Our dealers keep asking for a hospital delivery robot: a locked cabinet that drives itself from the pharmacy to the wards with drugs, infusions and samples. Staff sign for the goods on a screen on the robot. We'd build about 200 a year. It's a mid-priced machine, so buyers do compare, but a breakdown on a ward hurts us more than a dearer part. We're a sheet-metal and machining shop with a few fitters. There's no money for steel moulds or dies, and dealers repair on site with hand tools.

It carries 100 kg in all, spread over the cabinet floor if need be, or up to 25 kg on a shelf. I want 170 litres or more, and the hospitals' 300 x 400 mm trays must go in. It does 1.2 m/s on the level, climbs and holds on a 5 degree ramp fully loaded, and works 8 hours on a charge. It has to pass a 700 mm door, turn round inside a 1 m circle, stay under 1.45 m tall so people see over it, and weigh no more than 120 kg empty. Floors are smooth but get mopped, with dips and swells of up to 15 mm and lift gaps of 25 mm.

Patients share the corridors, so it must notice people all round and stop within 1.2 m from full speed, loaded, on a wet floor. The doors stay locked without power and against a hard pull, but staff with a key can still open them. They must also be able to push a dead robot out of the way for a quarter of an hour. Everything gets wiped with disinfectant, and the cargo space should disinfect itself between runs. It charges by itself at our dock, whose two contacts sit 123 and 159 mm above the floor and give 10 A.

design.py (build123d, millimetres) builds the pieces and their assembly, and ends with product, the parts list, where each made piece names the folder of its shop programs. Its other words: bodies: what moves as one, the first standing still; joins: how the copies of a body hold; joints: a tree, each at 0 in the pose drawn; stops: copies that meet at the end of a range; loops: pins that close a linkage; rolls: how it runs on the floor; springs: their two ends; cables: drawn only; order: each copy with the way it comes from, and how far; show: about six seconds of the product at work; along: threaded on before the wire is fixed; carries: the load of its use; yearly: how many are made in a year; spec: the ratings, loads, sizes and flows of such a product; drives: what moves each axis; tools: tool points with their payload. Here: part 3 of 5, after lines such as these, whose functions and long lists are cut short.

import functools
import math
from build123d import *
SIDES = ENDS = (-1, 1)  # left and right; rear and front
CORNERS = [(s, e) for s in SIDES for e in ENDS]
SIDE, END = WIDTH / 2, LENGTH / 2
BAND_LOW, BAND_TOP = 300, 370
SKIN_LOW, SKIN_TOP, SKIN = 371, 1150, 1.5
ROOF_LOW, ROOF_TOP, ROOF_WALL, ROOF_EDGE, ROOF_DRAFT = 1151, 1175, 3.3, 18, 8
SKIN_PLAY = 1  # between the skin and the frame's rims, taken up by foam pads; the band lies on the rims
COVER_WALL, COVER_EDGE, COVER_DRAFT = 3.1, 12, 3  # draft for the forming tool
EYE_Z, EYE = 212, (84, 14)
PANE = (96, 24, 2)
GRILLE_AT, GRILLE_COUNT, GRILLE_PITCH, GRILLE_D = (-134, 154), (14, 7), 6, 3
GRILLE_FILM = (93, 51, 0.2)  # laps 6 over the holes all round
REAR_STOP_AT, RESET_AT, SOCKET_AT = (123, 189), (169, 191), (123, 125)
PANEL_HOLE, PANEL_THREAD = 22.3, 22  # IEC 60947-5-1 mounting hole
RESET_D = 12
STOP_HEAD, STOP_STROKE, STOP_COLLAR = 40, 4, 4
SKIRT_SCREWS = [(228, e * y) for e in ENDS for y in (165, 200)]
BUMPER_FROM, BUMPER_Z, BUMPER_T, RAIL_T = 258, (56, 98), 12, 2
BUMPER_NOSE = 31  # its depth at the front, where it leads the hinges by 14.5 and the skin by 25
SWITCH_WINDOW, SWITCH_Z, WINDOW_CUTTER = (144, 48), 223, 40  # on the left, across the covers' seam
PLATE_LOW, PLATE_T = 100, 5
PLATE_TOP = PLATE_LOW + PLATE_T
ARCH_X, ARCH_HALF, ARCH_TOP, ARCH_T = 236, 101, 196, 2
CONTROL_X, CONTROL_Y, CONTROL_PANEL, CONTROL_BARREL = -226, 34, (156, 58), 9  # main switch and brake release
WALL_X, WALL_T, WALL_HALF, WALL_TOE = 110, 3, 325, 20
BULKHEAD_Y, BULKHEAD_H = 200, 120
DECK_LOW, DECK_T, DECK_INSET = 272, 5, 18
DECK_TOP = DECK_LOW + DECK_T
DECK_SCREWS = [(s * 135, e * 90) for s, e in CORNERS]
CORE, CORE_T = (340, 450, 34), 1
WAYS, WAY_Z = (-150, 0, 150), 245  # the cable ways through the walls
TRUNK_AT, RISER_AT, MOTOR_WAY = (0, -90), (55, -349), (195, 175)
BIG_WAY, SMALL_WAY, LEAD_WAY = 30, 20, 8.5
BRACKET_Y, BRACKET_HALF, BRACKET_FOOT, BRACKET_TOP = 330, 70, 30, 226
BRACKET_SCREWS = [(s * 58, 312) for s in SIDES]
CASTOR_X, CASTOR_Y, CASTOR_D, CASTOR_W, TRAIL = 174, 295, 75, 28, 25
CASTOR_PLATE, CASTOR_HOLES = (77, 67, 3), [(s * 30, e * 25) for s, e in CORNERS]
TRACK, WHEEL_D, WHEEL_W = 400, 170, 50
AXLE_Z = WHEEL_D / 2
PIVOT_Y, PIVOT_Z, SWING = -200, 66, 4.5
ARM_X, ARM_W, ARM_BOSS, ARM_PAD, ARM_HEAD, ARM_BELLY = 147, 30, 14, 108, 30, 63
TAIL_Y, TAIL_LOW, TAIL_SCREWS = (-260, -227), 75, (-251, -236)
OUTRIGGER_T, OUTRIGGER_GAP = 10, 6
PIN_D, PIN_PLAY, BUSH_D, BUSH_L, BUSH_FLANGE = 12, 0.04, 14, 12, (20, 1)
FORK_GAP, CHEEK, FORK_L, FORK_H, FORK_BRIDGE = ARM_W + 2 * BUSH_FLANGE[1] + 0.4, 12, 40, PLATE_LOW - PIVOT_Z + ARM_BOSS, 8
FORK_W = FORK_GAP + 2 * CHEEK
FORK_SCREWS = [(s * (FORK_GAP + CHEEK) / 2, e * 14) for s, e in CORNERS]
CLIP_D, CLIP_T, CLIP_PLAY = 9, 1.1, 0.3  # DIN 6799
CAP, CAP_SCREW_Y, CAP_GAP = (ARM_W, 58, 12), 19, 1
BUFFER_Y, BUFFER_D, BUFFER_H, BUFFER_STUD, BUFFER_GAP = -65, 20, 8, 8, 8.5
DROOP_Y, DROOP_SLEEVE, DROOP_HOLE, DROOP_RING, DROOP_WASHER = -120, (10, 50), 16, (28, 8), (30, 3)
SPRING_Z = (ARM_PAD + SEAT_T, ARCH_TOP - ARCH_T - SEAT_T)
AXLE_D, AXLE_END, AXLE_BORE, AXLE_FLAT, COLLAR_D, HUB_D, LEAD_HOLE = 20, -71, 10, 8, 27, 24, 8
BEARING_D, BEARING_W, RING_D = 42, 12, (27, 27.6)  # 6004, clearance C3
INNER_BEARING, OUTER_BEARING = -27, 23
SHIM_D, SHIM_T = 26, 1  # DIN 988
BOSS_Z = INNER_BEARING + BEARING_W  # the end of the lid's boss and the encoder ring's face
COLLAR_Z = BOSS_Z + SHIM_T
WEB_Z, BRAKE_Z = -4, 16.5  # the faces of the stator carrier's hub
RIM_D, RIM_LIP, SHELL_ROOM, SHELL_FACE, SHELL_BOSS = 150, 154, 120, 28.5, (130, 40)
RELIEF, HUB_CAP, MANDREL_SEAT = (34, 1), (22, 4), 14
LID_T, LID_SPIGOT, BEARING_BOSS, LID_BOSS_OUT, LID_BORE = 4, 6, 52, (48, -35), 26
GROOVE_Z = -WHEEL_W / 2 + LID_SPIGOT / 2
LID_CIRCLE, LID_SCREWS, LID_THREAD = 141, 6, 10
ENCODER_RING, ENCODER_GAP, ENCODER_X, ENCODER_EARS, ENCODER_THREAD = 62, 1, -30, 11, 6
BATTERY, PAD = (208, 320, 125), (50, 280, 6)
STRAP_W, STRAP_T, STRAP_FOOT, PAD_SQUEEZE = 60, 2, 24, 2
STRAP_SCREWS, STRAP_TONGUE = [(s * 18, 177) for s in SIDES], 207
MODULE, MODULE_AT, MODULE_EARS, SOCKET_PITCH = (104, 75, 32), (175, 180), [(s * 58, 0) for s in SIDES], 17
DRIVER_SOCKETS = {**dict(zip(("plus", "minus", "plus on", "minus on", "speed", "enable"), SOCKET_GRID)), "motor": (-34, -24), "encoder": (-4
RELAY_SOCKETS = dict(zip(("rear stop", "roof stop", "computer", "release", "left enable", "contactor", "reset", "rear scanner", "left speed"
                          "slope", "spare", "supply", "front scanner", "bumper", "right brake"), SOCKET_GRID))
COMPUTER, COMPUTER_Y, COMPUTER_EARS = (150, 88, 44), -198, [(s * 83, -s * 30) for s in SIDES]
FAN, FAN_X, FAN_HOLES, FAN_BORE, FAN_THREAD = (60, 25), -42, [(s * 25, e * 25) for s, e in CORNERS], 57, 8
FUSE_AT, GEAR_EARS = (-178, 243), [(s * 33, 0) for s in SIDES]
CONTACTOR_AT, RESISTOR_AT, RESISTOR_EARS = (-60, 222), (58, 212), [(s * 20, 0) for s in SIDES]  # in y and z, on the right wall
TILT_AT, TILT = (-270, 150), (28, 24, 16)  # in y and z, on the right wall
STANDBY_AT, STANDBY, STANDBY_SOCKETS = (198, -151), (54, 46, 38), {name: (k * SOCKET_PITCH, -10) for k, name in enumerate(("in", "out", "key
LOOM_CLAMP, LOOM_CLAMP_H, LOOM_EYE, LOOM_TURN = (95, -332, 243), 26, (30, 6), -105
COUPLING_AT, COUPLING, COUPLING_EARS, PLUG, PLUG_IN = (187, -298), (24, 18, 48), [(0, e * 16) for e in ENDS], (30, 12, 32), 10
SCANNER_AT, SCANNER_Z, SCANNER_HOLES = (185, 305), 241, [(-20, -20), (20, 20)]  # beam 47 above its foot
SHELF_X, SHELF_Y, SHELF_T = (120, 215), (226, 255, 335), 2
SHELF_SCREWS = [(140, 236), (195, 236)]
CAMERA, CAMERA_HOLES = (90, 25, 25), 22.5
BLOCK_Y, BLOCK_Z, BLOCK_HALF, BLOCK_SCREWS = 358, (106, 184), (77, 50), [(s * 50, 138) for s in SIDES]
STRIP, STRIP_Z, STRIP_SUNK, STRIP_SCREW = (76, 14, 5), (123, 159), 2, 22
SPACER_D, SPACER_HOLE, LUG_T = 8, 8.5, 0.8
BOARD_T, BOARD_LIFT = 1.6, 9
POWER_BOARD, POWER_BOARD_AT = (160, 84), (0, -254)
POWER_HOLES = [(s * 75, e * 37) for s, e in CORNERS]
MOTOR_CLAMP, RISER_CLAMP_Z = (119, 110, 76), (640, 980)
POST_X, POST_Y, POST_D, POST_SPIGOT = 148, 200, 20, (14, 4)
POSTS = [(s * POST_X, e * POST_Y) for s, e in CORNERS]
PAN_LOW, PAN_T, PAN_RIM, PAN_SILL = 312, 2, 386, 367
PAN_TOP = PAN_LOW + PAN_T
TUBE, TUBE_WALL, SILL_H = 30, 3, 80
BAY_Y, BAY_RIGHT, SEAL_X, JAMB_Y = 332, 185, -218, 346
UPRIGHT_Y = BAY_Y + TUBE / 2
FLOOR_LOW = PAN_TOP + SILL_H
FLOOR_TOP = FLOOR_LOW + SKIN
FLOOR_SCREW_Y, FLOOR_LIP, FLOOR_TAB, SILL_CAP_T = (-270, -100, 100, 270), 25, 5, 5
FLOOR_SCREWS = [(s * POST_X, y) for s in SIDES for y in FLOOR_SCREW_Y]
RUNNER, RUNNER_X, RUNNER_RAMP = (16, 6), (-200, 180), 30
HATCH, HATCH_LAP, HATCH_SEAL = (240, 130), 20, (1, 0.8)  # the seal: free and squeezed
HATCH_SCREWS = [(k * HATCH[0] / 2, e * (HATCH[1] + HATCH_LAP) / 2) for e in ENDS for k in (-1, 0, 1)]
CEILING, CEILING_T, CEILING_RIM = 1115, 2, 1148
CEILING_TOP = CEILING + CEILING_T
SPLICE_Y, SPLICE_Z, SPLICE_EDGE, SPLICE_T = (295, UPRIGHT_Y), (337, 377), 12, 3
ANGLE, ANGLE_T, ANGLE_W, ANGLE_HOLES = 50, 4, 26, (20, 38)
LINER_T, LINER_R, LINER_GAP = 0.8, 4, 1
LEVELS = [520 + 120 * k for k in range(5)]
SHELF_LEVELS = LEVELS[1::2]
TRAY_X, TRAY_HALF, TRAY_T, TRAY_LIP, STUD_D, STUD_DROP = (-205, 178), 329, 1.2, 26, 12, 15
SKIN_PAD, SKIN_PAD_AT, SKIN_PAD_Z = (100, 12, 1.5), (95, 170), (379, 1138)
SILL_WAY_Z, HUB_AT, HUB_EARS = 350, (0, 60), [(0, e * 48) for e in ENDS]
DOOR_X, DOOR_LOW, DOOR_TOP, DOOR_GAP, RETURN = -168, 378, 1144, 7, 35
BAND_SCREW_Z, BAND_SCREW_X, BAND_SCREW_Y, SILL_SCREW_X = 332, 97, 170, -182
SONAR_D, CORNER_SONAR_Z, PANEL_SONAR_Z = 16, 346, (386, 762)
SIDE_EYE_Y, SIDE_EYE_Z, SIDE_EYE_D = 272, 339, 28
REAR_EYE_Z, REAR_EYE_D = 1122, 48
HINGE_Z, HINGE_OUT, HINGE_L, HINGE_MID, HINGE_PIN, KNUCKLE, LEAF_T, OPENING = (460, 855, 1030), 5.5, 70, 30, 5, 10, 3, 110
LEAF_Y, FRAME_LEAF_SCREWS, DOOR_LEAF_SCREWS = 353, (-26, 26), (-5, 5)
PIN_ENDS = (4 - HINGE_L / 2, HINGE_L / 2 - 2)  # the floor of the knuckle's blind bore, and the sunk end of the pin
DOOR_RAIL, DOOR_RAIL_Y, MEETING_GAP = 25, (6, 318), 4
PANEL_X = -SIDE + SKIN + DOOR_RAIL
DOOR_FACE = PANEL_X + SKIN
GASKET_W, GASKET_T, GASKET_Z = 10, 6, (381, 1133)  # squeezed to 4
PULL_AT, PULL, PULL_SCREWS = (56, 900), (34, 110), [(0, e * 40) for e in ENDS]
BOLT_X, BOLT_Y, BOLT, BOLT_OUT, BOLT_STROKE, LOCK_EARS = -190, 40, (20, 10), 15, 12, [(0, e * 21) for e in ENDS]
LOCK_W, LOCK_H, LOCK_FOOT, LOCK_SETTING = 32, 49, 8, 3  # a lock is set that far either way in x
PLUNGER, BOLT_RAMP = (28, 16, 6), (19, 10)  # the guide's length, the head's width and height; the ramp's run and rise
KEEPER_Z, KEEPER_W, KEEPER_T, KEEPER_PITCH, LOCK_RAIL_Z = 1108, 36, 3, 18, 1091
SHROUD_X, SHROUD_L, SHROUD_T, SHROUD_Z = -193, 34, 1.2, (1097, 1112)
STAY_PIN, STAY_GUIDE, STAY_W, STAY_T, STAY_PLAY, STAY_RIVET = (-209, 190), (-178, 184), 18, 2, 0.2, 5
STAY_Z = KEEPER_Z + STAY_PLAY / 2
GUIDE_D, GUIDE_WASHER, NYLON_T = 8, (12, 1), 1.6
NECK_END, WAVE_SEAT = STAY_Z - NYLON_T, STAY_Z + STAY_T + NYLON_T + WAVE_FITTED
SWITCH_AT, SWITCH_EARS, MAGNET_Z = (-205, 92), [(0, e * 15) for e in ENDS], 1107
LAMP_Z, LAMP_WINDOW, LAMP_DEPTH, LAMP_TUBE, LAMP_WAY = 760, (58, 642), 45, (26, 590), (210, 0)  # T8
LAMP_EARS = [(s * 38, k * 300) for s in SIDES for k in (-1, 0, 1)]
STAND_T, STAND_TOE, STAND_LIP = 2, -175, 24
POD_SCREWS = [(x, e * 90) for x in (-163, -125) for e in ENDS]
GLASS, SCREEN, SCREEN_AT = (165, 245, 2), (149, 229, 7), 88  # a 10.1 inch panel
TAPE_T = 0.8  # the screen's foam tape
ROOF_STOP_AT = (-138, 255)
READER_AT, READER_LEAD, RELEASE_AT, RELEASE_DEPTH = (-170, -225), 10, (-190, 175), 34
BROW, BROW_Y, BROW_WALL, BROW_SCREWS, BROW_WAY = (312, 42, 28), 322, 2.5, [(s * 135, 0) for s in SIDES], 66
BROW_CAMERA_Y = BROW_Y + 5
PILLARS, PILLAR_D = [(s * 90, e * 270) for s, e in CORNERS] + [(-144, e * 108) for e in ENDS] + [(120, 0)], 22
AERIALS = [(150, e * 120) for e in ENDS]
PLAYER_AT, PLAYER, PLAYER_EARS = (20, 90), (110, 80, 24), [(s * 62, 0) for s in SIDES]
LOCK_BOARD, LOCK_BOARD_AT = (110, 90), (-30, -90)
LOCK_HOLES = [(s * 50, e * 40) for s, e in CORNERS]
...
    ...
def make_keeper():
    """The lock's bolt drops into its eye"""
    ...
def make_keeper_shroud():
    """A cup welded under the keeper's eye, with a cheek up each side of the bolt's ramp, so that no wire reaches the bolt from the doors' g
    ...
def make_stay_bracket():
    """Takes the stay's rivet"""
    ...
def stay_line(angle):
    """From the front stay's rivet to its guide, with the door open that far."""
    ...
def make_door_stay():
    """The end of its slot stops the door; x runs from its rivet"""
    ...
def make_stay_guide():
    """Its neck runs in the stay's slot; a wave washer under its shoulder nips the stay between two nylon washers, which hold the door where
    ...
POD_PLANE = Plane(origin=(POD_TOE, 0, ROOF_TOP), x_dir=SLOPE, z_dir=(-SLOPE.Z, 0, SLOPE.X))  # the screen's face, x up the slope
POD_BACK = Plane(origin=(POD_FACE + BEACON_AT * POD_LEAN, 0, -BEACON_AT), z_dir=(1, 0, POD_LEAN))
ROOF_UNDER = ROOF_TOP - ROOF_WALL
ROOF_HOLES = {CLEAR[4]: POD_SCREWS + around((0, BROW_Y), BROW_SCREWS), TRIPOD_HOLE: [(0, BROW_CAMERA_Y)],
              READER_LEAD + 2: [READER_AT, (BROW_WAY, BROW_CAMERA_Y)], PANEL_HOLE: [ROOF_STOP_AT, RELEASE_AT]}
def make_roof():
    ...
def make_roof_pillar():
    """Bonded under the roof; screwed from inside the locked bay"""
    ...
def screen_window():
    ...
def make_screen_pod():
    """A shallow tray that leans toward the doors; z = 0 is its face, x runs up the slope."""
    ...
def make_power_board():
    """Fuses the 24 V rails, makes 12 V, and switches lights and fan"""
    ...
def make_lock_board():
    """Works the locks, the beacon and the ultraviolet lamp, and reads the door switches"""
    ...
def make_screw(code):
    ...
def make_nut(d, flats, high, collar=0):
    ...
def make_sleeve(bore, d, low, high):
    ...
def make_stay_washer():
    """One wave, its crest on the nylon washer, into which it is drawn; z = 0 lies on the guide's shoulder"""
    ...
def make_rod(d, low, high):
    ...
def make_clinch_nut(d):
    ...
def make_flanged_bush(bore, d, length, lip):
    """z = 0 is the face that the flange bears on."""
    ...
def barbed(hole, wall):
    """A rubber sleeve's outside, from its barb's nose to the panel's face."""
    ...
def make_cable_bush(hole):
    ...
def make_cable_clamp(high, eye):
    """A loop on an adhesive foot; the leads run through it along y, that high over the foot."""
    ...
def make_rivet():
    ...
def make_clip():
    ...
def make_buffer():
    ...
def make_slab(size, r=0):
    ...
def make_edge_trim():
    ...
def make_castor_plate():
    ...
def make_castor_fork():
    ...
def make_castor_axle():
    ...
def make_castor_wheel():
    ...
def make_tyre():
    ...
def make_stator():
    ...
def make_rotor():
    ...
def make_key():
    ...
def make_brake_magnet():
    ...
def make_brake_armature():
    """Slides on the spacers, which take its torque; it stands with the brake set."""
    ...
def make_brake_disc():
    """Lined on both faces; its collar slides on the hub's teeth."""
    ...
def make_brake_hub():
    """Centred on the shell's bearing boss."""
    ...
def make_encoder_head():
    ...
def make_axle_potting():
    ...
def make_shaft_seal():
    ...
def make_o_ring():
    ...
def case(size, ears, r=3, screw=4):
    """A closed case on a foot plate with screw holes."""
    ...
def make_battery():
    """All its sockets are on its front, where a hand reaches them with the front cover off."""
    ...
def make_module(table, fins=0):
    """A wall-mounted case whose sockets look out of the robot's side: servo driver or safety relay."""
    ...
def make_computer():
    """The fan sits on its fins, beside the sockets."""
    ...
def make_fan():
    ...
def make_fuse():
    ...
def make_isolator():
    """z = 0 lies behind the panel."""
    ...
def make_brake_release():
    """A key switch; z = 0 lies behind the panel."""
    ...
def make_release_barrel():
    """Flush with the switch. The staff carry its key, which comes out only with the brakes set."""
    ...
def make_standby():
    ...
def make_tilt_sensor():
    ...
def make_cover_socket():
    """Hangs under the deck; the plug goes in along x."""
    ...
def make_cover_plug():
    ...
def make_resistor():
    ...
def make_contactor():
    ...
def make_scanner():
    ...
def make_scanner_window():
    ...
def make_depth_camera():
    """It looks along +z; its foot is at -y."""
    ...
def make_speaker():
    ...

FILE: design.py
def make_light_strip(s):
    """A lens that fills its slot round the corner, on a back that lies inside the cover."""
    forms = [base_form(inset) for inset in (0, COVER_WALL, COVER_WALL + 1, COVER_WALL + 3)]
    with BuildPart() as lens:
        extrude(light_slot(s, -0.4), -WALL_CUT)
        add(forms[0], mode=Mode.INTERSECT)
        add(forms[2], mode=CUT)
    with BuildPart() as strip:
        extrude(light_slot(s, 3), -WALL_CUT)
        add(forms[1], mode=Mode.INTERSECT)
        add(forms[3], mode=CUT)
        add(lens.part)
    return strip.part


def make_bumper():
    """Thin along the sides, deep across the nose."""
    inside, outside = nose_line(RAIL_T), nose_line(RAIL_T + BUMPER_T)
    nose = [(x, y + (BUMPER_NOSE - BUMPER_T) * bool(r), *r) for x, y, *r in outside]
    with BuildPart() as bumper:
        extrude(outline(nose + inside[::-1], level(BUMPER_Z[0])), BUMPER_Z[1] - BUMPER_Z[0])
    return bumper.part


# ---- Panel fittings: z = 0 is the panel's outer face


def make_fitting(barrel, depth, bezel, high, recess=0):
    with BuildPart() as fitting:
        turn_up([(0, -depth), (barrel, -depth), (barrel, 0), (bezel, 0), (bezel, high, high / 2), (0, high)])
        if recess:
            holes(level(high), [(0, 0)], recess, -high / 2)
    return fitting.part


def make_push_in(hole, wall, depth, bezel, high, recess=0):
    """A fitting in a rubber sleeve, whose barb catches behind the wall."""
    with BuildPart() as fitting:
        turn_solid([(hole, -depth), *barbed(hole, wall), (bezel, 0), (bezel, high, min(high, bezel - 2) / 2)])
        if recess:
            holes(level(high), [(0, 0)], recess, -high / 2)
    return fitting.part


def make_stop_body():
    with BuildPart() as body:
        turn_up([(0, -38), (PANEL_THREAD, -38), (PANEL_THREAD, 0), (48, 0), (48, 2), (30, 3), (28, STOP_COLLAR), (14.2, STOP_COLLAR), (14.2, -STOP_STROKE), (0, -STOP_STROKE)])
    return body.part


def make_stop_head():
    under = STOP_COLLAR + STOP_STROKE
    with BuildPart() as head:
        turn_up([(0, 0), (14, 0), (14, under), (STOP_HEAD, under), (STOP_HEAD, under + 9, 4), (20, under + 12), (0, under + 12)])
    return head.part


def make_rear_camera():
    with BuildPart() as camera:
        turn_up([(0, -18), (PANEL_THREAD, -18), (PANEL_THREAD, 0), (REAR_EYE_D, 0), (REAR_EYE_D, 4, 2), (32, 5), (30, 3), (18, 7, 12), (0, 8)])
    return camera.part


# ---- Cabinet


def make_frame_leaf():
    """The hinge's fixed half, about its pin. The bore is blind and the pin headless and sunk, so it can be neither punched nor pulled out; the screws lie in the shut door's gap."""
    near, far, reach = DOOR_GAP / 2 - LEAF_T, DOOR_GAP / 2, HINGE_OUT + END - LEAF_Y + 8
    with BuildPart() as leaf:
        extrude(outline([(near, 0), (far, 0), (far, reach), (near, reach)]), HINGE_L / 2, both=True)
        rods(level(-HINGE_L / 2), [(0, 0)], KNUCKLE, HINGE_L)
        holes(level(-HINGE_MID / 2 - 0.1), [(0, 0)], KNUCKLE + 0.6, HINGE_MID + 0.2)
        holes(level(PIN_ENDS[0]), [(0, 0)], HINGE_PIN, HINGE_L)
        sunk(Plane(origin=(near, 0, 0), x_dir=AHEAD, z_dir=LEFT), [(reach - 8, k) for k in FRAME_LEAF_SCREWS], LEAF_T)
    return leaf.part


def make_door_leaf():
    near, far, reach = LEAF_T - DOOR_GAP / 2, -DOOR_GAP / 2, HINGE_OUT + END - LEAF_Y + 8
    with BuildPart() as leaf:
        extrude(outline([(far, 0), (near, 0), (near, reach), (far, reach)]), HINGE_MID / 2, both=True)
        rods(level(-HINGE_MID / 2), [(0, 0)], KNUCKLE, HINGE_MID)
        holes(level(-HINGE_MID / 2), [(0, 0)], HINGE_PIN + 0.1, HINGE_MID)
        sunk(along(near), [(reach - 8, k) for k in DOOR_LEAF_SCREWS], LEAF_T)
    return leaf.part


def make_gasket():
    middle, high = sum(GASKET_Z) / 2, GASKET_Z[1] - GASKET_Z[0]
    with BuildPart() as gasket:
        extrude(pad((2 * JAMB_Y - 2, high), (0, middle), plane=along(SEAL_X)), -GASKET_T)
        extrude(pad((2 * (JAMB_Y - 1 - GASKET_W), high - 2 * GASKET_W), (0, middle), plane=along(SEAL_X)), -GASKET_T, mode=CUT)
    return gasket.part


def make_pull():
    """Fingers hook behind its lips; two bosses reach the door's inner panel, through which it is screwed."""
    back = level(-SIDE - PANEL_X)
    with BuildPart() as pull:
        extrude(pad((PULL[0] + 8, PULL[1] + 8), r=12), 1.5)
        extrude(pad((PULL[0] - 0.4, PULL[1] - 0.4), r=7.8), -18)
        rods(back, PULL_SCREWS, 12, 10)
        holes(back, PULL_SCREWS, 4, INSERT_L)
        extrude(pad((PULL[0] - 4, PULL[1] - 4), r=6, plane=level(-16)), 16, mode=CUT)
        extrude(pad((PULL[0] - 12, PULL[1] - 4), r=6), 1.5, mode=CUT)
    return pull.part


def make_lock():
    with BuildPart() as lock:
        extrude(pad((LOCK_W, 54), r=3), LOCK_FOOT)
        extrude(pad((LOCK_W, 28), r=3), LOCK_H)
        holes(Plane.XY, LOCK_EARS, 4, LOCK_FOOT)
        extrude(pad([v + 0.2 for v in BOLT]), PLUNGER[0], mode=CUT)
        extrude(pad((BOLT[0] + 0.4, PLUNGER[1] + 0.4), plane=level(PLUNGER[0])), PLUNGER[2] + BOLT_STROKE, mode=CUT)
        block((LOCK_W / 2, LOCK_W / 2 + 4), (-5, 5), (24, 32))
    return lock.part


def make_bolt():
    """Its ramp faces the door, which slams shut past it: at 28 degrees, and in a guide three times its overhang, it lifts up to a friction of 0.45."""
    tip, half, (run, rise) = -CEILING_T - BOLT_OUT, BOLT[0] / 2, BOLT_RAMP
    with BuildPart() as bolt:
        extrude(outline([(half, tip), (half, PLUNGER[0]), (-half, PLUNGER[0]), (-half, tip + rise), (run - half, tip)], across(0)), BOLT[1] / 2, both=True)
        extrude(pad((BOLT[0], PLUNGER[1]), plane=level(PLUNGER[0])), PLUNGER[2])
    return bolt.part


def make_door_switch():
    with BuildPart() as switch:
        extrude(pad((14, 40), r=2), 3)
        extrude(pad((14, 20), r=1), 13)
        rods(Plane.XY, [(0, 0)], 7.5, -6)
        holes(Plane.XY, SWITCH_EARS, CLEAR[4], 3)
    return switch.part


def make_lamp_fitting():
    """A recessed reflector with two holders, a wire guard and the ballast on its back; z = 0 is the liner's face."""
    (wide, long), (d, tube) = [v - 2 for v in LAMP_WINDOW], LAMP_TUBE
    with BuildPart() as fitting:
        extrude(pad((wide + 36, long + 24), r=6), 1)
        extrude(pad((wide, long), r=4), -LAMP_DEPTH)
        extrude(pad((wide - 2, long - 2), r=3, plane=level(1)), -LAMP_DEPTH, mode=CUT)
        for e in ENDS:
            block((-16, 16), (e * (tube / 2 - 4), e * (tube / 2 + 12)), (-LAMP_DEPTH, -5))
        holes(across(tube / 2), [(0, -LAMP_DEPTH / 2)], d, tube)
        rods(across(long / 2), [(k * 11, -2) for k in range(-2, 3)], 2, long)
        block((-20, 20), (150, 300), (-LAMP_DEPTH - 12, -LAMP_DEPTH))
        holes(Plane.XY, LAMP_EARS, CLEAR[4], 1)
    return fitting.part


def make_hatch_seal():
    with BuildPart() as seal:
        extrude(hatch_outline(), HATCH_SEAL[0])
        extrude(pad(HATCH, r=10), HATCH_SEAL[0], mode=CUT)
        holes(Plane.XY, HATCH_SCREWS, CLEAR[4], HATCH_SEAL[0])
    return seal.part


def make_reader():
    with BuildPart() as reader:
        extrude(pad((70, 100), r=10), 6)
        chamfer(reader.faces().sort_by(Axis.Z)[-1].edges(), 2)
        rods(Plane.XY, [(0, 0)], READER_LEAD, -8)
    return reader.part


def make_screen_tape():
    with BuildPart() as tape:
        extrude(pad(GLASS, (SCREEN_AT, 0), 4), TAPE_T)
        extrude(screen_window(), TAPE_T, mode=CUT)
    return tape.part


def make_screen():
    with BuildPart() as screen:
        extrude(pad(GLASS, r=4), GLASS[2])
        extrude(pad(SCREEN, r=3), -SCREEN[2])
        extrude(pad((16, 24), (20, 0), 1, level(-SCREEN[2])), -6)
    return screen.part


def make_box(size, ears):
    """A small controller with a row of sockets on each side."""
    with BuildPart() as box:
        case(size, ears)
        long = size[0] > size[1]
        extrude(pad((size[0] - 14, size[1] + 8) if long else (size[0] + 8, size[1] - 14), plane=level(8)), 12)
    return box.part


# ================================================================ Where each copy stands


def at(point, way=UP):
    return Location(Plane(origin=tuple(point), z_dir=tuple(way)))


def on(plane, points, way=1):
    """Places at points of a plane, with z along its normal or against it."""
    return [at(plane.from_local_coords(tuple(p)), plane.z_dir * way) for p in points]


def each(places, *inner):
    return [p * q for p in places for q in inner]


def on_wall(s, y, z):
    """On the outside of a chassis wall, with y pointing up."""
    return Location(Plane(origin=(s * WALL_X, y, z), x_dir=(0, s, 0), z_dir=(s, 0, 0)))


HERE, ABOUT = Location(), Rot(0, 0, 180)
BOTH_ENDS = [HERE, ABOUT]
ARMS = [Pos(s * ARM_X, 0, 0) for s in SIDES]

HUBS = [Location(Plane(origin=(s * TRACK / 2, 0, AXLE_Z), x_dir=DOWN, z_dir=(s, 0, 0))) for s in SIDES]
FORKS = [Pos(s * ARM_X, PIVOT_Y, PLATE_LOW) * Rot(0, 0, 90 - 90 * s) for s in SIDES]
SWIVELS = [Pos(x, y, 0) for x, y in CASTORS]
HINGES = [Pos(DOOR_X, e * (END + HINGE_OUT), z) * Rot(90 + 90 * e, 0, 0) for e in ENDS for z in HINGE_Z]
COMPUTER_PLACE = on_wall(-1, COMPUTER_Y, MODULE_AT[1])
CONTROLS = [Location(Plane(origin=(CONTROL_X, e * CONTROL_Y, SWITCH_Z), x_dir=AHEAD, z_dir=RIGHT)) for e in ENDS]
BLOCK_PLACE = Location(across(-BRACKET_Y))
STRIPS = [BLOCK_PLACE * Pos(0, z, BLOCK_Y - BRACKET_Y - STRIP_SUNK) for z in STRIP_Z]
FAN_PLACE = COMPUTER_PLACE * Pos(FAN_X, 0, COMPUTER[2])
COUPLINGS = each(BOTH_ENDS, Pos(*COUPLING_AT, DECK_LOW) * Rot(180, 0, 0))
DROOP_STOPS = each(ARMS, Pos(0, DROOP_Y, PLATE_LOW - DROOP_SLEEVE[1]))
SCANNERS = [Pos(e * SCANNER_AT[0], e * SCANNER_AT[1], SCANNER_Z) for e in ENDS]
BOSSES = [half * Pos(x, -y, PLATE_TOP) * Rot(0, 0, 180 if abs(x) < y else math.copysign(90, -x)) for half in BOTH_ENDS for x, y in BOSS_SEATS]
STOPS = [rear_wall(*REAR_STOP_AT), Pos(*ROOF_STOP_AT, ROOF_TOP)]
SPLICES = [at((s * INNER_FACE, e * sum(SPLICE_Y) / 2, sum(SPLICE_Z) / 2), (-s, 0, 0)) for s, e in CORNERS]
REAR_EYE = at((0, -END, REAR_EYE_Z), BACK)
POWER_BOARD_Z, LOCK_BOARD_Z = PLATE_TOP + BOARD_LIFT, CEILING_TOP + BOARD_LIFT - 1
FRAME_LEAF_POINTS, DOOR_LEAF_POINTS = ([(e * LEAF_Y, z + k) for e in ENDS for z in HINGE_Z for k in pair] for pair in (FRAME_LEAF_SCREWS, DOOR_LEAF_SCREWS))
BAND_SCREWS = [at((x, e * BAND_Y, BAND_SCREW_Z), (0, e, 0)) for e in ENDS for x in (SILL_SCREW_X, -BAND_SCREW_X, BAND_SCREW_X)] + [at((s * BAND_X, e * BAND_SCREW_Y, BAND_SCREW_Z), (s, 0, 0)) for s, e in CORNERS]
SILLS = [Pos(s * POST_X, 0, PAN_TOP) * Rot(0, 0, 90 - 90 * s) for s in SIDES]
UPRIGHTS = [Pos(s * POST_X, e * UPRIGHT_Y, 0) * Rot(0, 0, 90 - 90 * s) for s, e in CORNERS]
RAILS = [Location(Plane(origin=(PANEL_X - DOOR_RAIL / 2, e * DOOR_RAIL_Y[0], z), x_dir=RIGHT, z_dir=(0, e, 0))) for e in ENDS for z in (DOOR_LOW + DOOR_RAIL / 2, LOCK_RAIL_Z, DOOR_TOP - DOOR_RAIL / 2)]
STAY_WAYS = [Vector(stay_line(0).X, e * stay_line(0).Y).normalized() for e in ENDS]
LAMP_PLACE = Location(Plane(origin=(BAY_RIGHT, 0, LAMP_Z), x_dir=BACK, z_dir=LEFT))
HATCH_Z = FLOOR_TOP + HATCH_SEAL[1]
DEAD_TERMINALS, LIVE_TERMINALS = (on(across(-BRACKET_Y), [(s * STRIP_SCREW, z) for z in STRIP_Z], -1) for s in SIDES)
SPLICE_PLATES = [Location(Plane(origin=p.position, x_dir=AHEAD, z_dir=Plane(p).z_dir)) for p in SPLICES]
ANGLES = [Pos(s * INNER_FACE, e * UPRIGHT_Y, CEILING) * Rot(0, 0, 90 + 90 * s) for s, e in CORNERS]
POD = Location(POD_PLANE)


def bay_walls(levels):
    return [p for e in ENDS for p in on(across(e * (BAY_Y - LINER_T)), [(s * POST_X, z) for s in SIDES for z in levels], e)]


PLACES = {
    # chassis
    "Chassis plate": [Pos(0, 0, PLATE_LOW)],
    "Chassis wall": [ABOUT, HERE],
    "Bulkhead": [Pos(0, -BULKHEAD_Y, PLATE_TOP) * Rot(90, 0, 0)],
    "Pivot gusset": [Pos(0, -BULKHEAD_Y - WALL_T * (s < 0), PLATE_TOP) * Rot(90, 90 - 90 * s, 0) for s in SIDES],
    "Wheel arch": [ABOUT, HERE],
    "Switch panel": [Location(Plane(origin=(CONTROL_X - WALL_T, 0, ARCH_TOP), x_dir=AHEAD, z_dir=RIGHT))],
    "Edge trim": [Pos(0, -BULKHEAD_Y - WALL_T / 2, PLATE_TOP + BULKHEAD_H)],
    "Bumper rail": [HERE],
    "Bumper": [HERE],
    "End bracket": BOTH_ENDS,
    "Deck": [Pos(0, 0, DECK_LOW)],
    "Slot liner": [Pos(0, 0, DECK_TOP)],
    "Scanner shelf": [ABOUT, HERE],
    "Post": on(level(DECK_TOP), POSTS),
    "Post washer": on(level(PAN_TOP + TUBE_WALL), POSTS),
    "Lock nut": on(level(PLATE_TOP), FRONT_CASTOR_HOLES),
    "Deck nut": on(level(DECK_LOW - WALL_T), DECK_SCREWS, -1),
    "Post nut": on(level(DECK_LOW - WALL_T), POSTS, -1),
    "Large cable bush": [at((s * (WALL_X - WALL_T), y, WAY_Z), (-s, 0, 0)) for s in SIDES for y in WAYS] + [Pos(s * MOTOR_WAY[0], MOTOR_WAY[1], PLATE_TOP) for s in SIDES] + [Pos(*TRUNK_AT, z) for z in (DECK_TOP, PAN_TOP)],
    "Small cable bush": [at((s * POST_X + k * TUBE / 2, 0, SILL_WAY_Z), (k, 0, 0)) for s, k in CORNERS] + on(level(CEILING_TOP), [RISER_AT, LAMP_WAY]),
    "Motor lead clamp": [Pos(s * MOTOR_CLAMP[0], MOTOR_CLAMP[1], PLATE_LOW) * Rot(180, 0, 0) for s in SIDES],
    "Trunk clamp": [Pos(RISER_AT[0], -BAY_Y, z) * Rot(90, 0, 0) for z in RISER_CLAMP_Z],
    # castors
    "Castor plate": SWIVELS,
    "Castor fork": SWIVELS,
    "Castor axle": each(SWIVELS, at((0, -TRAIL, CASTOR_D / 2), RIGHT)),
    "Castor wheel": each(SWIVELS, at((0, -TRAIL, CASTOR_D / 2), RIGHT)),
    # suspension
    "Arm": ARMS,
    "Castor bracket": [Pos(0, 0, PLATE_LOW + OUTRIGGER_T / 2) * Rot(0, 90 - 90 * s, 0) for s in SIDES],
    "Axle cap": each(ARMS, Pos(0, 0, AXLE_Z - AXLE_FLAT - CAP[2])),
    "Pivot bush": each(ARMS, *[at((s * ARM_W / 2, PIVOT_Y, PIVOT_Z), (s, 0, 0)) for s in SIDES]),
    "Pivot fork": FORKS,
    "Pivot pin": each(FORKS, at((FORK_W / 2, 0, PIVOT_Z - PLATE_LOW), RIGHT)),
    "Pivot clip": each(FORKS, Location(Plane(origin=(-FORK_W / 2 - CLIP_PLAY, 0, PIVOT_Z - PLATE_LOW), x_dir=UP, z_dir=LEFT))),
    "Buffer": each(ARMS, at((0, BUFFER_Y, PLATE_LOW), DOWN)),
    **{name: DROOP_STOPS for name in ("Droop sleeve", "Droop ring", "Droop washer")},
    "Spring seat": each(ARMS, at((0, 0, ARM_PAD)), at((0, 0, ARCH_TOP - ARCH_T), DOWN)),
    "Rocker spring": each(ARMS, Pos(0, 0, SPRING_Z[0])),
    # hub drives
    **{name: HUBS for name in ("Axle", "Axle potting", "Key", "Stator carrier", "Motor stator", "Motor rotor", "Hub shell", "Hub cap", "Hub lid", "Tyre",
                               "Brake magnet", "Brake armature", "Brake disc", "Brake hub", "Encoder head", "Encoder ring", "Shaft seal", "Bearing shim")},
    "Hub O-ring": each(HUBS, Pos(0, 0, GROOVE_Z)),
    **{name: each(HUBS, Pos(0, 0, INNER_BEARING), Pos(0, 0, OUTER_BEARING)) for name in ("Bearing inner ring", "Bearing outer ring")},
    # electrics in the base
    "Battery": [Pos(0, 0, PLATE_TOP)],
    "Battery pad": [Pos(0, 0, PLATE_TOP + BATTERY[2] - PAD_SQUEEZE)],
    "Battery strap": [Pos(0, 0, PLATE_TOP)],
    "Servo driver": [on_wall(s, *MODULE_AT) for s in SIDES],
    "Safety relay": [on_wall(1, -MODULE_AT[0], MODULE_AT[1])],
    "Computer": [COMPUTER_PLACE],
    "Fan": [FAN_PLACE],
    "Main fuse": [Pos(*FUSE_AT, PLATE_TOP)],
    "Main switch": CONTROLS[1:],
    "Brake release": CONTROLS[:1],
    "Brake release barrel": CONTROLS[:1],
    "Standby supply": [Pos(*STANDBY_AT, PLATE_TOP) * Rot(0, 0, 90)],
    "Tilt sensor": [on_wall(1, *TILT_AT)],
    "Contactor": [on_wall(1, *CONTACTOR_AT)],
    "Precharge resistor": [on_wall(1, *RESISTOR_AT)],
    "Power board": [Pos(*POWER_BOARD_AT, POWER_BOARD_Z)],
    "Base standoff": on(level(PLATE_LOW), around(POWER_BOARD_AT, POWER_HOLES)),
    "Charging block": [BLOCK_PLACE],
    "Charging strip": STRIPS,
    "Terminal spacer": DEAD_TERMINALS + LIVE_TERMINALS,
    "Terminal washer": DEAD_TERMINALS + LIVE_TERMINALS,
    "Lug": each(LIVE_TERMINALS, Pos(0, 0, GUIDE_WASHER[1])),
    "Terminal nut": each(DEAD_TERMINALS, Pos(0, 0, GUIDE_WASHER[1])) + each(LIVE_TERMINALS, Pos(0, 0, GUIDE_WASHER[1] + LUG_T)),
    "Scanner": SCANNERS,
    "Scanner window": SCANNERS,
    "Depth camera": each(BOTH_ENDS, Pos(0, -BRACKET_Y, EYE_Z) * Rot(90, 0, 0)) + [ABOUT * Pos(0, CAMERA[2] / 2 - BROW_CAMERA_Y, ROOF_TOP + CAMERA[1] / 2) * Rot(90, 0, 0)],
    # base covers
    "Rear cover": [HERE],
    "Front cover": [ABOUT],
    "Cover boss": BOSSES,
    "Loom clamp": each(BOTH_ENDS, rear_wall(LOOM_CLAMP[0], LOOM_CLAMP[2] + 1.5, COVER_WALL) * Rot(180, 0, 90)),
    "Cover socket": COUPLINGS,
    "Cover plug": COUPLINGS,
    "Skirt": [ABOUT, HERE],
    "Camera window": each(BOTH_ENDS, rear_wall(0, EYE_Z, COVER_WALL + PANE[2])),
    "Left light strip": BOTH_ENDS,
    "Right light strip": BOTH_ENDS,
    "Speaker": [rear_wall(*GRILLE_AT, COVER_WALL)],
    "Grille film": [rear_wall(*GRILLE_AT)],
    "Reset button": [rear_wall(*RESET_AT)],
    "Charge socket": [rear_wall(*SOCKET_AT)],
    "Stop button": STOPS,
    "Stop button head": STOPS,
    "Panel nut": each(CONTROLS, at((0, 0, -WALL_T), DOWN)) + each([rear_wall(*SOCKET_AT), STOPS[0]], at((0, 0, -COVER_WALL), DOWN))
    + [REAR_EYE * at((0, 0, -SKIN), DOWN), *on(level(ROOF_UNDER), ROOF_HOLES[PANEL_HOLE], -1)],
    "Insert": each(BOSSES, at((0, 0, 0), DOWN)) + on(level(CEILING_TOP), PILLARS, -1) + on(level(ROOF_TOP), around((0, BROW_Y), BROW_SCREWS), -1),
    # cabinet
    "Floor pan": [HERE],
    "Sill": SILLS,
    "Upright": UPRIGHTS,
    "Splice plate": SPLICE_PLATES,
    "Corner bracket": ANGLES,
    "Cargo floor": [HERE],
    "Threshold seal": [HERE],
    "Sill cap": [Pos(0, 0, 2 * BAND_TOP + SILL_CAP_T) * Rot(180, 0, 0), HERE],
    "Floor runner": [Pos(0, y, FLOOR_TOP) for y in FLOOR_SCREW_Y],
    "Hatch seal": [Pos(0, 0, FLOOR_TOP)],
    "Floor hatch": [Pos(0, 0, HATCH_Z)],
    "Liner": [HERE],
    "Shelf": [Pos(0, 0, z) for z in SHELF_LEVELS],
    "Shelf stud": bay_walls(SHELF_LEVELS),
    "Ceiling": [HERE],
    "Right band": [HERE],
    "Left band": [HERE],
    "Skin": [HERE],
    "Skin pad": [Rot(0, 0, turn) * Location(across(deep - reach)) * Pos(s * u, z, 0) for z, deep in zip(SKIN_PAD_Z, (0, SKIN_PAD[2] - SKIN_PLAY))
                 for turn, reach, u in ((0, RIM_Y, SKIN_PAD_AT[0]), (90, RIM_X, SKIN_PAD_AT[1]), (180, RIM_Y, SKIN_PAD_AT[0])) for s in SIDES],
    "Gasket": [HERE],
    "Ultrasonic sensor": [Location(corner_place(s, e, CORNER_SONAR_Z)) for s, e in CORNERS] + [at((0, e * END, z), (0, e, 0)) for e in ENDS for z in PANEL_SONAR_Z],
    "Side sensor": [at((s * BAND_X, SIDE_EYE_Y, SIDE_EYE_Z), (s, 0, 0)) for s in SIDES],
    "Sensor hub": [Pos(*HUB_AT, PAN_TOP)],
    "Rear camera": [REAR_EYE],
    "Lock": [Pos(*p, CEILING_TOP) for p in BOLTS],
    "Lock bolt": [Pos(*p, CEILING_TOP) for p in BOLTS],
    "Door switch": [Pos(*p, CEILING) * Rot(180, 0, 0) for p in SWITCHES],
    "Lamp fitting": [LAMP_PLACE],
    "Ultraviolet tube": [Pos(BAY_RIGHT + LAMP_DEPTH / 2, 0, LAMP_Z)],
    "Lock board": [Pos(*LOCK_BOARD_AT, LOCK_BOARD_Z)],
    "Roof standoff": on(level(CEILING), around(LOCK_BOARD_AT, LOCK_HOLES)),
    "Screen computer": [Pos(*PLAYER_AT, CEILING_TOP)],
    # doors
    "Rear door": [HERE],
    "Front door": [HERE],
    "Door rail": RAILS,
    "Door stile": [Pos(PANEL_X - DOOR_RAIL / 2, e * y, STILE_Z[0]) for e in ENDS for y in STILE_Y],
    "Hinge block": [Pos(0, 0, z) * Rot(90 - 90 * e, 0, 0) for e in ENDS for z in HINGE_Z],
    "Door panel": [Location(Plane(origin=(DOOR_FACE, 0, 0), x_dir=BACK, z_dir=LEFT)), Location(along(PANEL_X))],
    "Keeper": [Pos(0, e * BOLT_Y, 0) for e in ENDS],
    "Keeper shroud": [Pos(SHROUD_X, e * BOLT_Y, 0) for e in ENDS],
    "Stay bracket": [Pos(0, y, 0) for x, y in STAY_PINS],
    "Door stay": [Location(Plane(origin=(*pin, STAY_Z), x_dir=way, z_dir=UP)) for pin, way in zip(STAY_PINS, STAY_WAYS)],
    "Stay rivet": on(level(KEEPER_Z + STAY_PLAY + STAY_T), STAY_PINS),
    "Stay guide": on(level(CEILING), STAY_GUIDES),
    "Stay washer": on(level(WAVE_SEAT), STAY_GUIDES),
    "Friction washer": [Pos(*guide, z) for guide in STAY_GUIDES for z in (STAY_Z + STAY_T, NECK_END)],
    "Guide washer": on(level(NECK_END), STAY_GUIDES, -1),
    "Door pull": [Location(along(-SIDE).rotated((0, 0, 180))) * Pos(-e * PULL_AT[0], PULL_AT[1], 0) for e in ENDS],
    "Door magnet": on(along(DOOR_FACE), [(y, MAGNET_Z) for x, y in SWITCHES]),
    "Meeting seal": [Pos(DOOR_FACE - GASKET_W / 2, (MEETING_GAP - GASKET_T) / 2, DOOR_LOW)],
    "Frame leaf": HINGES,
    "Door leaf": HINGES,
    "Hinge pin": HINGES,
    # roof
    "Roof": [HERE],
    "Roof pillar": on(level(CEILING_TOP), PILLARS),
    "Screen pod": [POD],
    "Pod stand": [HERE],
    "Screen tape": [POD],
    "Screen": [POD * Pos(SCREEN_AT, 0, TAPE_T)],
    "Beacon": [POD * Location(POD_BACK)],
    "Brow": [Pos(0, BROW_Y, ROOF_TOP)],
    "Tripod screw": [at((0, BROW_CAMERA_Y, ROOF_UNDER), DOWN)],
    "Card reader": [Pos(*READER_AT, ROOF_TOP)],
    "Key release": [Pos(*RELEASE_AT, ROOF_TOP)],
    "Antenna": [Pos(*p, ROOF_UNDER - 3) for p in AERIALS],
}

# The nuts that are set in sheet and tube, by the copy that holds them
SET_IN = {
    "Rivet nut": {
        **{f"Sill-{k + 1}": each([p], *on(level(SILL_H), SILL_TOP_NUTS), *on(along(-TUBE / 2), SILL_SIDE_NUTS, -1)) for k, p in enumerate(SILLS)},
        **{f"Upright-{k + 1}": each([UPRIGHTS[k]], *on(along(-TUBE / 2), UPRIGHT_NUTS, -1), *on(across(-s * e * TUBE / 2), LEVEL_NUTS, s * e)) for k, (s, e) in enumerate(CORNERS)},
        **{f"Corner bracket-{k + 1}": each([p], *on(level(0), [(h, 0) for h in ANGLE_HOLES])) for k, p in enumerate(ANGLES)},
        **{f"Door rail-{k + 1}": each([RAILS[k]], *on(along(DOOR_RAIL / 2), RAIL_NUTS)) for k in (1, 4)},
    },
    "Small rivet nut": {
        **{f"Upright-{k + 1}": on(along(-OUTER_FACE), [p for p in FRAME_LEAF_POINTS if p[0] * e > 0], -1) for k, e in enumerate(ENDS)},
        "Liner-1": each([LAMP_PLACE], *on(level(0), LAMP_EARS)),
    },
    "Clinch nut": {
        "Floor pan-1": each(BAND_SCREWS, at((0, 0, -SKIN - PAN_T), DOWN)) + on(level(PAN_LOW), around(HUB_AT, HUB_EARS), -1),
        "Cargo floor-1": on(level(FLOOR_LOW), HATCH_SCREWS, -1),
        "Ceiling-1": on(level(CEILING_TOP), SWITCH_SCREWS + STAY_GUIDES) + on(level(CEILING), around(PLAYER_AT, PLAYER_EARS), -1),
        "Pod stand-1": on(level(ROOF_TOP + STAND_T), POD_SCREWS),
    },
}
PLACES.update({nut: [p for places in holders.values() for p in places] for nut, holders in SET_IN.items()})

# Screws without a lock nut are set with medium thread lock; those at plastics, which it may crack, come with a nylon patch.
SCREWS = {
    "Castor screw": ("ISO7380 M6x16", each(SWIVELS, *on(level(PLATE_LOW - CASTOR_PLATE[2]), CASTOR_HOLES, -1))),
    "Tail screw": ("ISO4762 M8x25", each(ARMS, *on(level(PLATE_LOW + OUTRIGGER_T), [(0, y) for y in TAIL_SCREWS]))),
    "Fork screw": ("ISO4762 M6x55", each(FORKS, *on(level(-FORK_H), FORK_SCREWS, -1))),
    "Droop screw": ("ISO4762 M6x60", each(DROOP_STOPS, at((0, 0, -DROOP_WASHER[1]), DOWN))),
    "Pin set screw": ("ISO4026 M5x8", each(FORKS, at(((FORK_GAP + CHEEK) / 2, 0, PIVOT_Z - PLATE_LOW - (PIN_D - PIN_PLAY) / 2 - 8), DOWN))),
    "Axle cap screw": ("ISO4762 M6x25", each(ARMS, *on(level(AXLE_Z - AXLE_FLAT - CAP[2]), [(0, e * CAP_SCREW_Y) for e in ENDS], -1))),
    "Hub lid screw": ("ISO7380 M4x12", each(HUBS, *on(level(LID_FACE - LID_T), ring(LID_CIRCLE, LID_SCREWS), -1))),
    "Brake screw": ("ISO4762 M4x30", each(HUBS, *on(level(WEB_Z), BRAKE_SCREWS, -1))),
    "Brake disc screw": ("ISO10642 M4x8", each(HUBS, *on(level(SHELL_BOSS[1]), DISC_SCREWS))),
    "Encoder screw": ("ISO7380 M3x6", each(HUBS, *on(level(WEB_Z - 2), ENCODER_SCREWS, -1))),
    "Strap screw": ("ISO7380 M5x8", on(level(PLATE_TOP + STRAP_T), STRAP_SCREWS)),
    "Module screw": ("ISO7380 M3x6", each(PLACES["Servo driver"] + PLACES["Safety relay"], *on(level(3), MODULE_EARS)) + each(PLACES["Precharge resistor"] + PLACES["Tilt sensor"], *on(level(3), RESISTOR_EARS))),
    "Computer screw": ("ISO7380 M4x6", each([COMPUTER_PLACE], *on(level(3), COMPUTER_EARS))),
    "Contactor screw": ("ISO7380 M4x6", each(PLACES["Contactor"], *on(level(3), GEAR_EARS))),
    "Gear screw": ("ISO7380 M4x8", on(level(PLATE_TOP + 3), GEAR_SCREWS)),
    "Fan screw": ("ISO7380 M4x30", each([FAN_PLACE], *on(level(FAN[1]), FAN_HOLES))),
    "Board screw": ("ISO7380 M3x6", on(level(POWER_BOARD_Z + BOARD_T), around(POWER_BOARD_AT, POWER_HOLES)) + on(level(LOCK_BOARD_Z + BOARD_T), around(LOCK_BOARD_AT, LOCK_HOLES))),
    "Bracket screw": ("ISO7380 M5x8", each(BOTH_ENDS, *on(level(PLATE_TOP + WALL_T), [(x, -y) for x, y in BRACKET_SCREWS]))),
    "Camera screw": ("ISO7380 M3x6", each(BOTH_ENDS, *on(across(WALL_T - BRACKET_Y), [(s * CAMERA_HOLES, EYE_Z) for s in SIDES], -1))),
    "Block screw": ("ISO7380 M5x16", on(across(WALL_T - BRACKET_Y), BLOCK_SCREWS, -1)),
    "Terminal screw": ("ISO10642 M4x40", each(STRIPS, *[Pos(s * STRIP_SCREW, 0, STRIP[2]) for s in SIDES])),
    "Scanner screw": ("ISO7380 M3x6", each(SCANNERS, *on(level(-SHELF_T), SCANNER_HOLES, -1))),
    "Scanner shelf screw": ("ISO7380 M4x6", on(level(DECK_LOW - SHELF_T), [(e * x, e * y) for e in ENDS for x, y in SHELF_SCREWS], -1)),
    "Socket screw": ("ISO7380 M4x8", each(COUPLINGS, *on(level(3), COUPLING_EARS))),
    "Deck screw": ("ISO7380 M6x16", on(level(DECK_TOP + CORE_T), DECK_SCREWS)),
    "Skirt screw": ("ISO7380 M4x6", each(PLACES["Skirt"], *on(level(PLATE_LOW - SKIN), SKIRT_SCREWS, -1))),
    "Cover screw": ("ISO7380 M4x12", each(BOSSES, at((0, 0, -PLATE_T), DOWN))),
    "Sill screw": ("ISO4762 M8x60", on(level(PAN_TOP + TUBE_WALL + WASHER[2]), POSTS)),
    "Splice screw": ("ISO7380 M5x12", each(PLACES["Splice plate"], *on(level(SPLICE_T), SPLICE_HOLES))),
    "Corner screw": ("ISO7380 M5x12", each(PLACES["Corner bracket"], *on(along(ANGLE_T), [(0, -h) for h in ANGLE_HOLES]))),
    "Ceiling screw": ("ISO7380 M5x10", on(level(CEILING_TOP), ANGLE_SCREWS)),
    "Floor screw": ("ISO10642 M5x16", on(level(FLOOR_TOP + RUNNER[1]), FLOOR_SCREWS)),
    "Hatch screw": ("ISO7380 M4x6", on(level(HATCH_Z + SKIN), HATCH_SCREWS)),
    "Liner screw": ("ISO7380 M5x10", bay_walls(LEVELS[::2])),
    "Sensor hub screw": ("ISO7380 M4x8", on(level(PAN_TOP + 3), around(HUB_AT, HUB_EARS))),
    "Band screw": ("ISO7380 M4x6", BAND_SCREWS),
    "Frame leaf screw": ("ISO10642 M4x12", on(along(SKIN_EDGE - LEAF_T), FRAME_LEAF_POINTS, -1)),
    "Door leaf screw": ("ISO10642 M4x16", on(along(DOOR_EDGE + LEAF_T), DOOR_LEAF_POINTS)),
    "Keeper screw": ("ISO7380 M5x12", on(along(DOOR_FACE + KEEPER_T), [(e * y, LOCK_RAIL_Z) for e in ENDS for y in RAIL_NUT_Y])),
    "Pull screw": ("ISO7380 M4x8", on(along(DOOR_FACE), [(e * y, z) for e in ENDS for y, z in around(PULL_AT, PULL_SCREWS)])),
    "Guide screw": ("ISO7380 M4x16", on(level(NECK_END - GUIDE_WASHER[1]), STAY_GUIDES, -1)),
    "Lock screw": ("ISO7380 M4x8", on(level(CEILING), LOCK_SCREWS, -1)),
    "Roof bay screw": ("ISO7380 M4x8", on(level(CEILING_TOP + 3), around(PLAYER_AT, PLAYER_EARS))),
    "Switch screw": ("ISO7380 M4x8", on(level(CEILING - 3), SWITCH_SCREWS, -1)),
    "Lamp screw": ("ISO7380 M4x8", each([LAMP_PLACE], *on(level(1), LAMP_EARS))),
    "Roof screw": ("ISO7380 M4x10", on(level(CEILING), PILLARS, -1)),
    "Pod screw": ("ISO7380 M4x8", on(level(ROOF_UNDER), ROOF_HOLES[CLEAR[4]], -1)),
}
PLACES.update({name: places for name, (code, places) in SCREWS.items()})


def copies(name, piece):
    return [place * piece for place in PLACES[name]]


def screws(name):
    return copies(name, make_screw(SCREWS[name][0]))


if __name__ == "__main__":
    assembly = Compound(children=[
        *copies("Chassis plate", make_chassis_plate()),  # Chassis plate
        *copies("Chassis wall", make_chassis_wall()),  # Chassis wall
        *copies("Bulkhead", make_bulkhead()),  # Bulkhead
        *copies("Pivot gusset", make_pivot_gusset()),  # Pivot gusset
        *copies("Wheel arch", make_wheel_arch()),  # Wheel arch
        *copies("Switch panel", make_switch_panel()),  # Switch panel
        *copies("Edge trim", make_edge_trim()),  # Edge trim
        *copies("Bumper rail", make_bumper_rail()),  # Bumper rail
        *copies("Bumper", make_bumper()),  # Bumper
        *copies("End bracket", make_end_bracket()),  # End bracket
        *copies("Deck", make_deck()),  # Deck
        *copies("Slot liner", make_slot_liner()),  # Slot liner
        *copies("Scanner shelf", make_scanner_shelf()),  # Scanner shelf
        *copies("Post", make_post()),  # Post
        *copies("Post washer", make_sleeve(*WASHER[:2], 0, WASHER[2])),  # Post washer
        *copies("Lock nut", make_nut(6, 10, 5.2, 1.8)),  # Lock nut
        *copies("Deck nut", make_clinch_nut(6)),  # Deck nut
        *copies("Post nut", make_clinch_nut(8)),  # Post nut
        *copies("Large cable bush", make_cable_bush(BIG_WAY)),  # Large cable bush
        *copies("Small cable bush", make_cable_bush(SMALL_WAY)),  # Small cable bush
        *copies("Motor lead clamp", make_cable_clamp(PLATE_LOW - MOTOR_CLAMP[2], (18, 6))),  # Motor lead clamp
        *copies("Trunk clamp", make_cable_clamp(-RISER_AT[1] - BAY_Y, (15, 15))),  # Trunk clamp
        *copies("Castor plate", make_castor_plate()),  # Castor plate
        *copies("Castor fork", make_castor_fork()),  # Castor fork
        *copies("Castor axle", make_castor_axle()),  # Castor axle
        *copies("Castor wheel", make_castor_wheel()),  # Castor wheel
        *copies("Arm", make_arm()),  # Arm
        *copies("Castor bracket", make_castor_bracket()),  # Castor bracket

        *copies("Axle cap", make_axle_cap()),  # Axle cap
        *copies("Pivot bush", make_flanged_bush(PIN_D, BUSH_D, BUSH_L - BUSH_FLANGE[1], BUSH_FLANGE)),  # Pivot bush
        *copies("Pivot fork", make_pivot_fork()),  # Pivot fork
        *copies("Pivot pin", make_pivot_pin()),  # Pivot pin
        *copies("Pivot clip", make_clip()),  # Pivot clip
        *copies("Buffer", make_buffer()),  # Buffer
        *copies("Droop sleeve", make_sleeve(6.4, DROOP_SLEEVE[0], 0, DROOP_SLEEVE[1])),  # Droop sleeve
        *copies("Droop ring", make_sleeve(DROOP_SLEEVE[0] - SLEEVE, DROOP_RING[0], 0, DROOP_RING[1])),  # Droop ring
        *copies("Droop washer", make_sleeve(6.4, DROOP_WASHER[0], -DROOP_WASHER[1], 0)),  # Droop washer
        *copies("Spring seat", make_spring_seat()),  # Spring seat
        *copies("Rocker spring", make_rocker_spring()),  # Rocker spring
        *copies("Axle", make_axle()),  # Axle
        *copies("Axle potting", make_axle_potting()),  # Axle potting
        *copies("Key", make_key()),  # Key
        *copies("Stator carrier", make_stator_carrier()),  # Stator carrier
        *copies("Motor stator", make_stator()),  # Motor stator
        *copies("Motor rotor", make_rotor()),  # Motor rotor
        *copies("Hub shell", make_hub_shell()),  # Hub shell
        *copies("Hub cap", make_rod(HUB_CAP[0], SHELL_BOSS[1] - HUB_CAP[1], SHELL_BOSS[1])),  # Hub cap
        *copies("Hub lid", make_hub_lid()),  # Hub lid
        *copies("Tyre", make_tyre()),  # Tyre
        *copies("Brake magnet", make_brake_magnet()),  # Brake magnet
        *copies("Brake armature", make_brake_armature()),  # Brake armature
        *copies("Brake disc", make_brake_disc()),  # Brake disc
        *copies("Brake hub", make_brake_hub()),  # Brake hub
        *copies("Encoder head", make_encoder_head()),  # Encoder head
        *copies("Encoder ring", make_sleeve(BEARING_BOSS, ENCODER_RING, LID_FACE + LID_SPIGOT, BOSS_Z)),  # Encoder ring
        *copies("Shaft seal", make_shaft_seal()),  # Shaft seal
        *copies("Bearing shim", make_sleeve(AXLE_D + 0.1, SHIM_D, BOSS_Z, COLLAR_Z)),  # Bearing shim
        *copies("Hub O-ring", make_o_ring()),  # Hub O-ring
        *copies("Bearing inner ring", make_sleeve(AXLE_D, RING_D[0], 0, BEARING_W)),  # Bearing inner ring
        *copies("Bearing outer ring", make_sleeve(RING_D[1], BEARING_D, 0, BEARING_W)),  # Bearing outer ring
        *copies("Battery", make_battery()),  # Battery
        *copies("Battery pad", make_slab(PAD)),  # Battery pad
        *copies("Battery strap", make_battery_strap()),  # Battery strap
        *copies("Servo driver", make_module(DRIVER_SOCKETS, 11)),  # Servo driver
        *copies("Safety relay", make_module(RELAY_SOCKETS)),  # Safety relay
        *copies("Computer", make_computer()),  # Computer
        *copies("Fan", make_fan()),  # Fan
        *copies("Main fuse", make_fuse()),  # Main fuse
        *copies("Main switch", make_isolator()),  # Main switch
        *copies("Brake release", make_brake_release()),  # Brake release
        *copies("Brake release barrel", make_release_barrel()),  # Brake release barrel
        *copies("Standby supply", make_standby()),  # Standby supply
        *copies("Tilt sensor", make_tilt_sensor()),  # Tilt sensor
        *copies("Contactor", make_contactor()),  # Contactor
        *copies("Precharge resistor", make_resistor()),  # Precharge resistor
        *copies("Power board", make_power_board()),  # Power board
        *copies("Base standoff", make_sleeve(3, STANDOFF_D, 0, POWER_BOARD_Z - PLATE_LOW)),  # Base standoff
        *copies("Charging block", make_charging_block()),  # Charging block
        *copies("Charging strip", make_charging_strip()),  # Charging strip
        *copies("Terminal spacer", make_sleeve(4.3, SPACER_D, STRIP_SUNK + BRACKET_Y - BLOCK_Y, 0)),  # Terminal spacer
        *copies("Terminal washer", make_sleeve(4.3, GUIDE_WASHER[0], 0, GUIDE_WASHER[1])),  # Terminal washer
        *copies("Lug", make_sleeve(4.3, 8, 0, LUG_T)),  # Lug
        *copies("Terminal nut", make_nut(4, 7, 3.2, 1.8)),  # Terminal nut
        *copies("Scanner", make_scanner()),  # Scanner
        *copies("Scanner window", make_scanner_window()),  # Scanner window
        *copies("Depth camera", make_depth_camera()),  # Depth camera
        *copies("Rear cover", make_rear_cover()),  # Rear cover
        *copies("Front cover", make_front_cover()),  # Front cover
        *copies("Cover boss", make_cover_boss()),  # Cover boss
        *copies("Loom clamp", make_cable_clamp(LOOM_CLAMP_H, LOOM_EYE)),  # Loom clamp
        *copies("Cover socket", make_cover_socket()),  # Cover socket
        *copies("Cover plug", make_cover_plug()),  # Cover plug
        *copies("Skirt", make_skirt()),  # Skirt
        *copies("Camera window", make_camera_window()),  # Camera window
        *copies("Left light strip", make_light_strip(-1)),  # Left light strip
        *copies("Right light strip", make_light_strip(1)),  # Right light strip
        *copies("Speaker", make_speaker()),  # Speaker
        *copies("Grille film", make_slab(GRILLE_FILM, 6)),  # Grille film
        *copies("Reset button", make_push_in(RESET_D, COVER_WALL + 0.5, 18, 15, 3)),  # Reset button
        *copies("Charge socket", make_fitting(PANEL_THREAD, 24, 27, 5, 17)),  # Charge socket
        *copies("Stop button", make_stop_body()),  # Stop button
        *copies("Stop button head", make_stop_head()),  # Stop button head
        *copies("Panel nut", make_nut(PANEL_THREAD, 26, 5)),  # Panel nut
        *copies("Insert", make_sleeve(4, INSERT_D, -INSERT_L, 0)),  # Insert
        *copies("Floor pan", make_floor_pan()),  # Floor pan
        *copies("Sill", make_sill()),  # Sill
        *copies("Upright", make_upright()),  # Upright
        *copies("Splice plate", make_splice_plate()),  # Splice plate
        *copies("Corner bracket", make_corner_bracket()),  # Corner bracket
        *copies("Cargo floor", make_cargo_floor()),  # Cargo floor
        *copies("Threshold seal", make_threshold_seal()),  # Threshold seal
        *copies("Sill cap", make_sill_cap()),  # Sill cap
        *copies("Floor runner", make_floor_runner()),  # Floor runner
        *copies("Hatch seal", make_hatch_seal()),  # Hatch seal
        *copies("Floor hatch", make_floor_hatch()),  # Floor hatch
        *copies("Liner", make_liner()),  # Liner
        *copies("Shelf", make_shelf()),  # Shelf
        *copies("Shelf stud", make_fitting(5, 8, STUD_D, 12, 4)),  # Shelf stud
        *copies("Ceiling", make_ceiling()),  # Ceiling
        *copies("Right band", make_right_band()),  # Right band
        *copies("Left band", make_left_band()),  # Left band
        *copies("Skin", make_skin()),  # Skin
        *copies("Skin pad", make_slab(SKIN_PAD)),  # Skin pad
        *copies("Gasket", make_gasket()),  # Gasket
        *copies("Ultrasonic sensor", make_push_in(SONAR_D, SKIN + 0.8, 14, 19, 2, 13)),  # Ultrasonic sensor
        *copies("Side sensor", make_push_in(SIDE_EYE_D, SKIN, 24, 35, 4, 22)),  # Side sensor
        *copies("Sensor hub", make_box((60, 80, 24), HUB_EARS)),  # Sensor hub
        *copies("Rear camera", make_rear_camera()),  # Rear camera
        *copies("Lock", make_lock()),  # Lock
        *copies("Lock bolt", make_bolt()),  # Lock bolt
        *copies("Door switch", make_door_switch()),  # Door switch
        *copies("Lamp fitting", make_lamp_fitting()),  # Lamp fitting
        *copies("Ultraviolet tube", make_rod(LAMP_TUBE[0], -LAMP_TUBE[1] / 2, LAMP_TUBE[1] / 2)),  # Ultraviolet tube
        *copies("Lock board", make_lock_board()),  # Lock board
        *copies("Roof standoff", make_sleeve(3, STANDOFF_D, 0, LOCK_BOARD_Z - CEILING)),  # Roof standoff
        *copies("Screen computer", make_box(PLAYER, PLAYER_EARS)),  # Screen computer
        *copies("Rear door", make_rear_door()),  # Rear door
        *copies("Front door", make_front_door()),  # Front door
        *copies("Door rail", make_door_rail()),  # Door rail
        *copies("Door stile", make_door_stile()),  # Door stile
        *copies("Hinge block", make_hinge_block()),  # Hinge block
        *copies("Door panel", make_door_panel()),  # Door panel
        *copies("Keeper", make_keeper()),  # Keeper
        *copies("Keeper shroud", make_keeper_shroud()),  # Keeper shroud
        *copies("Stay bracket", make_stay_bracket()),  # Stay bracket
        *copies("Door stay", make_door_stay()),  # Door stay
        *copies("Stay rivet", make_rivet()),  # Stay rivet
        *copies("Stay guide", make_stay_guide()),  # Stay guide
        *copies("Stay washer", make_stay_washer()),  # Stay washer
        *copies("Friction washer", make_sleeve(*WASHER[:2], 0, NYLON_T)),  # Friction washer
        *copies("Guide washer", make_sleeve(4.3, GUIDE_WASHER[0], 0, GUIDE_WASHER[1])),  # Guide washer
        *copies("Door pull", make_pull()),  # Door pull
        *copies("Door magnet", make_rod(10, 0, 3)),  # Door magnet
        *copies("Meeting seal", make_slab((GASKET_W, GASKET_T, DOOR_TOP - DOOR_LOW))),  # Meeting seal
        *copies("Frame leaf", make_frame_leaf()),  # Frame leaf
        *copies("Door leaf", make_door_leaf()),  # Door leaf
        *copies("Hinge pin", make_rod(HINGE_PIN, *PIN_ENDS)),  # Hinge pin
        *copies("Roof", make_roof()),  # Roof
        *copies("Roof pillar", make_roof_pillar()),  # Roof pillar
        *copies("Screen pod", make_screen_pod()),  # Screen pod
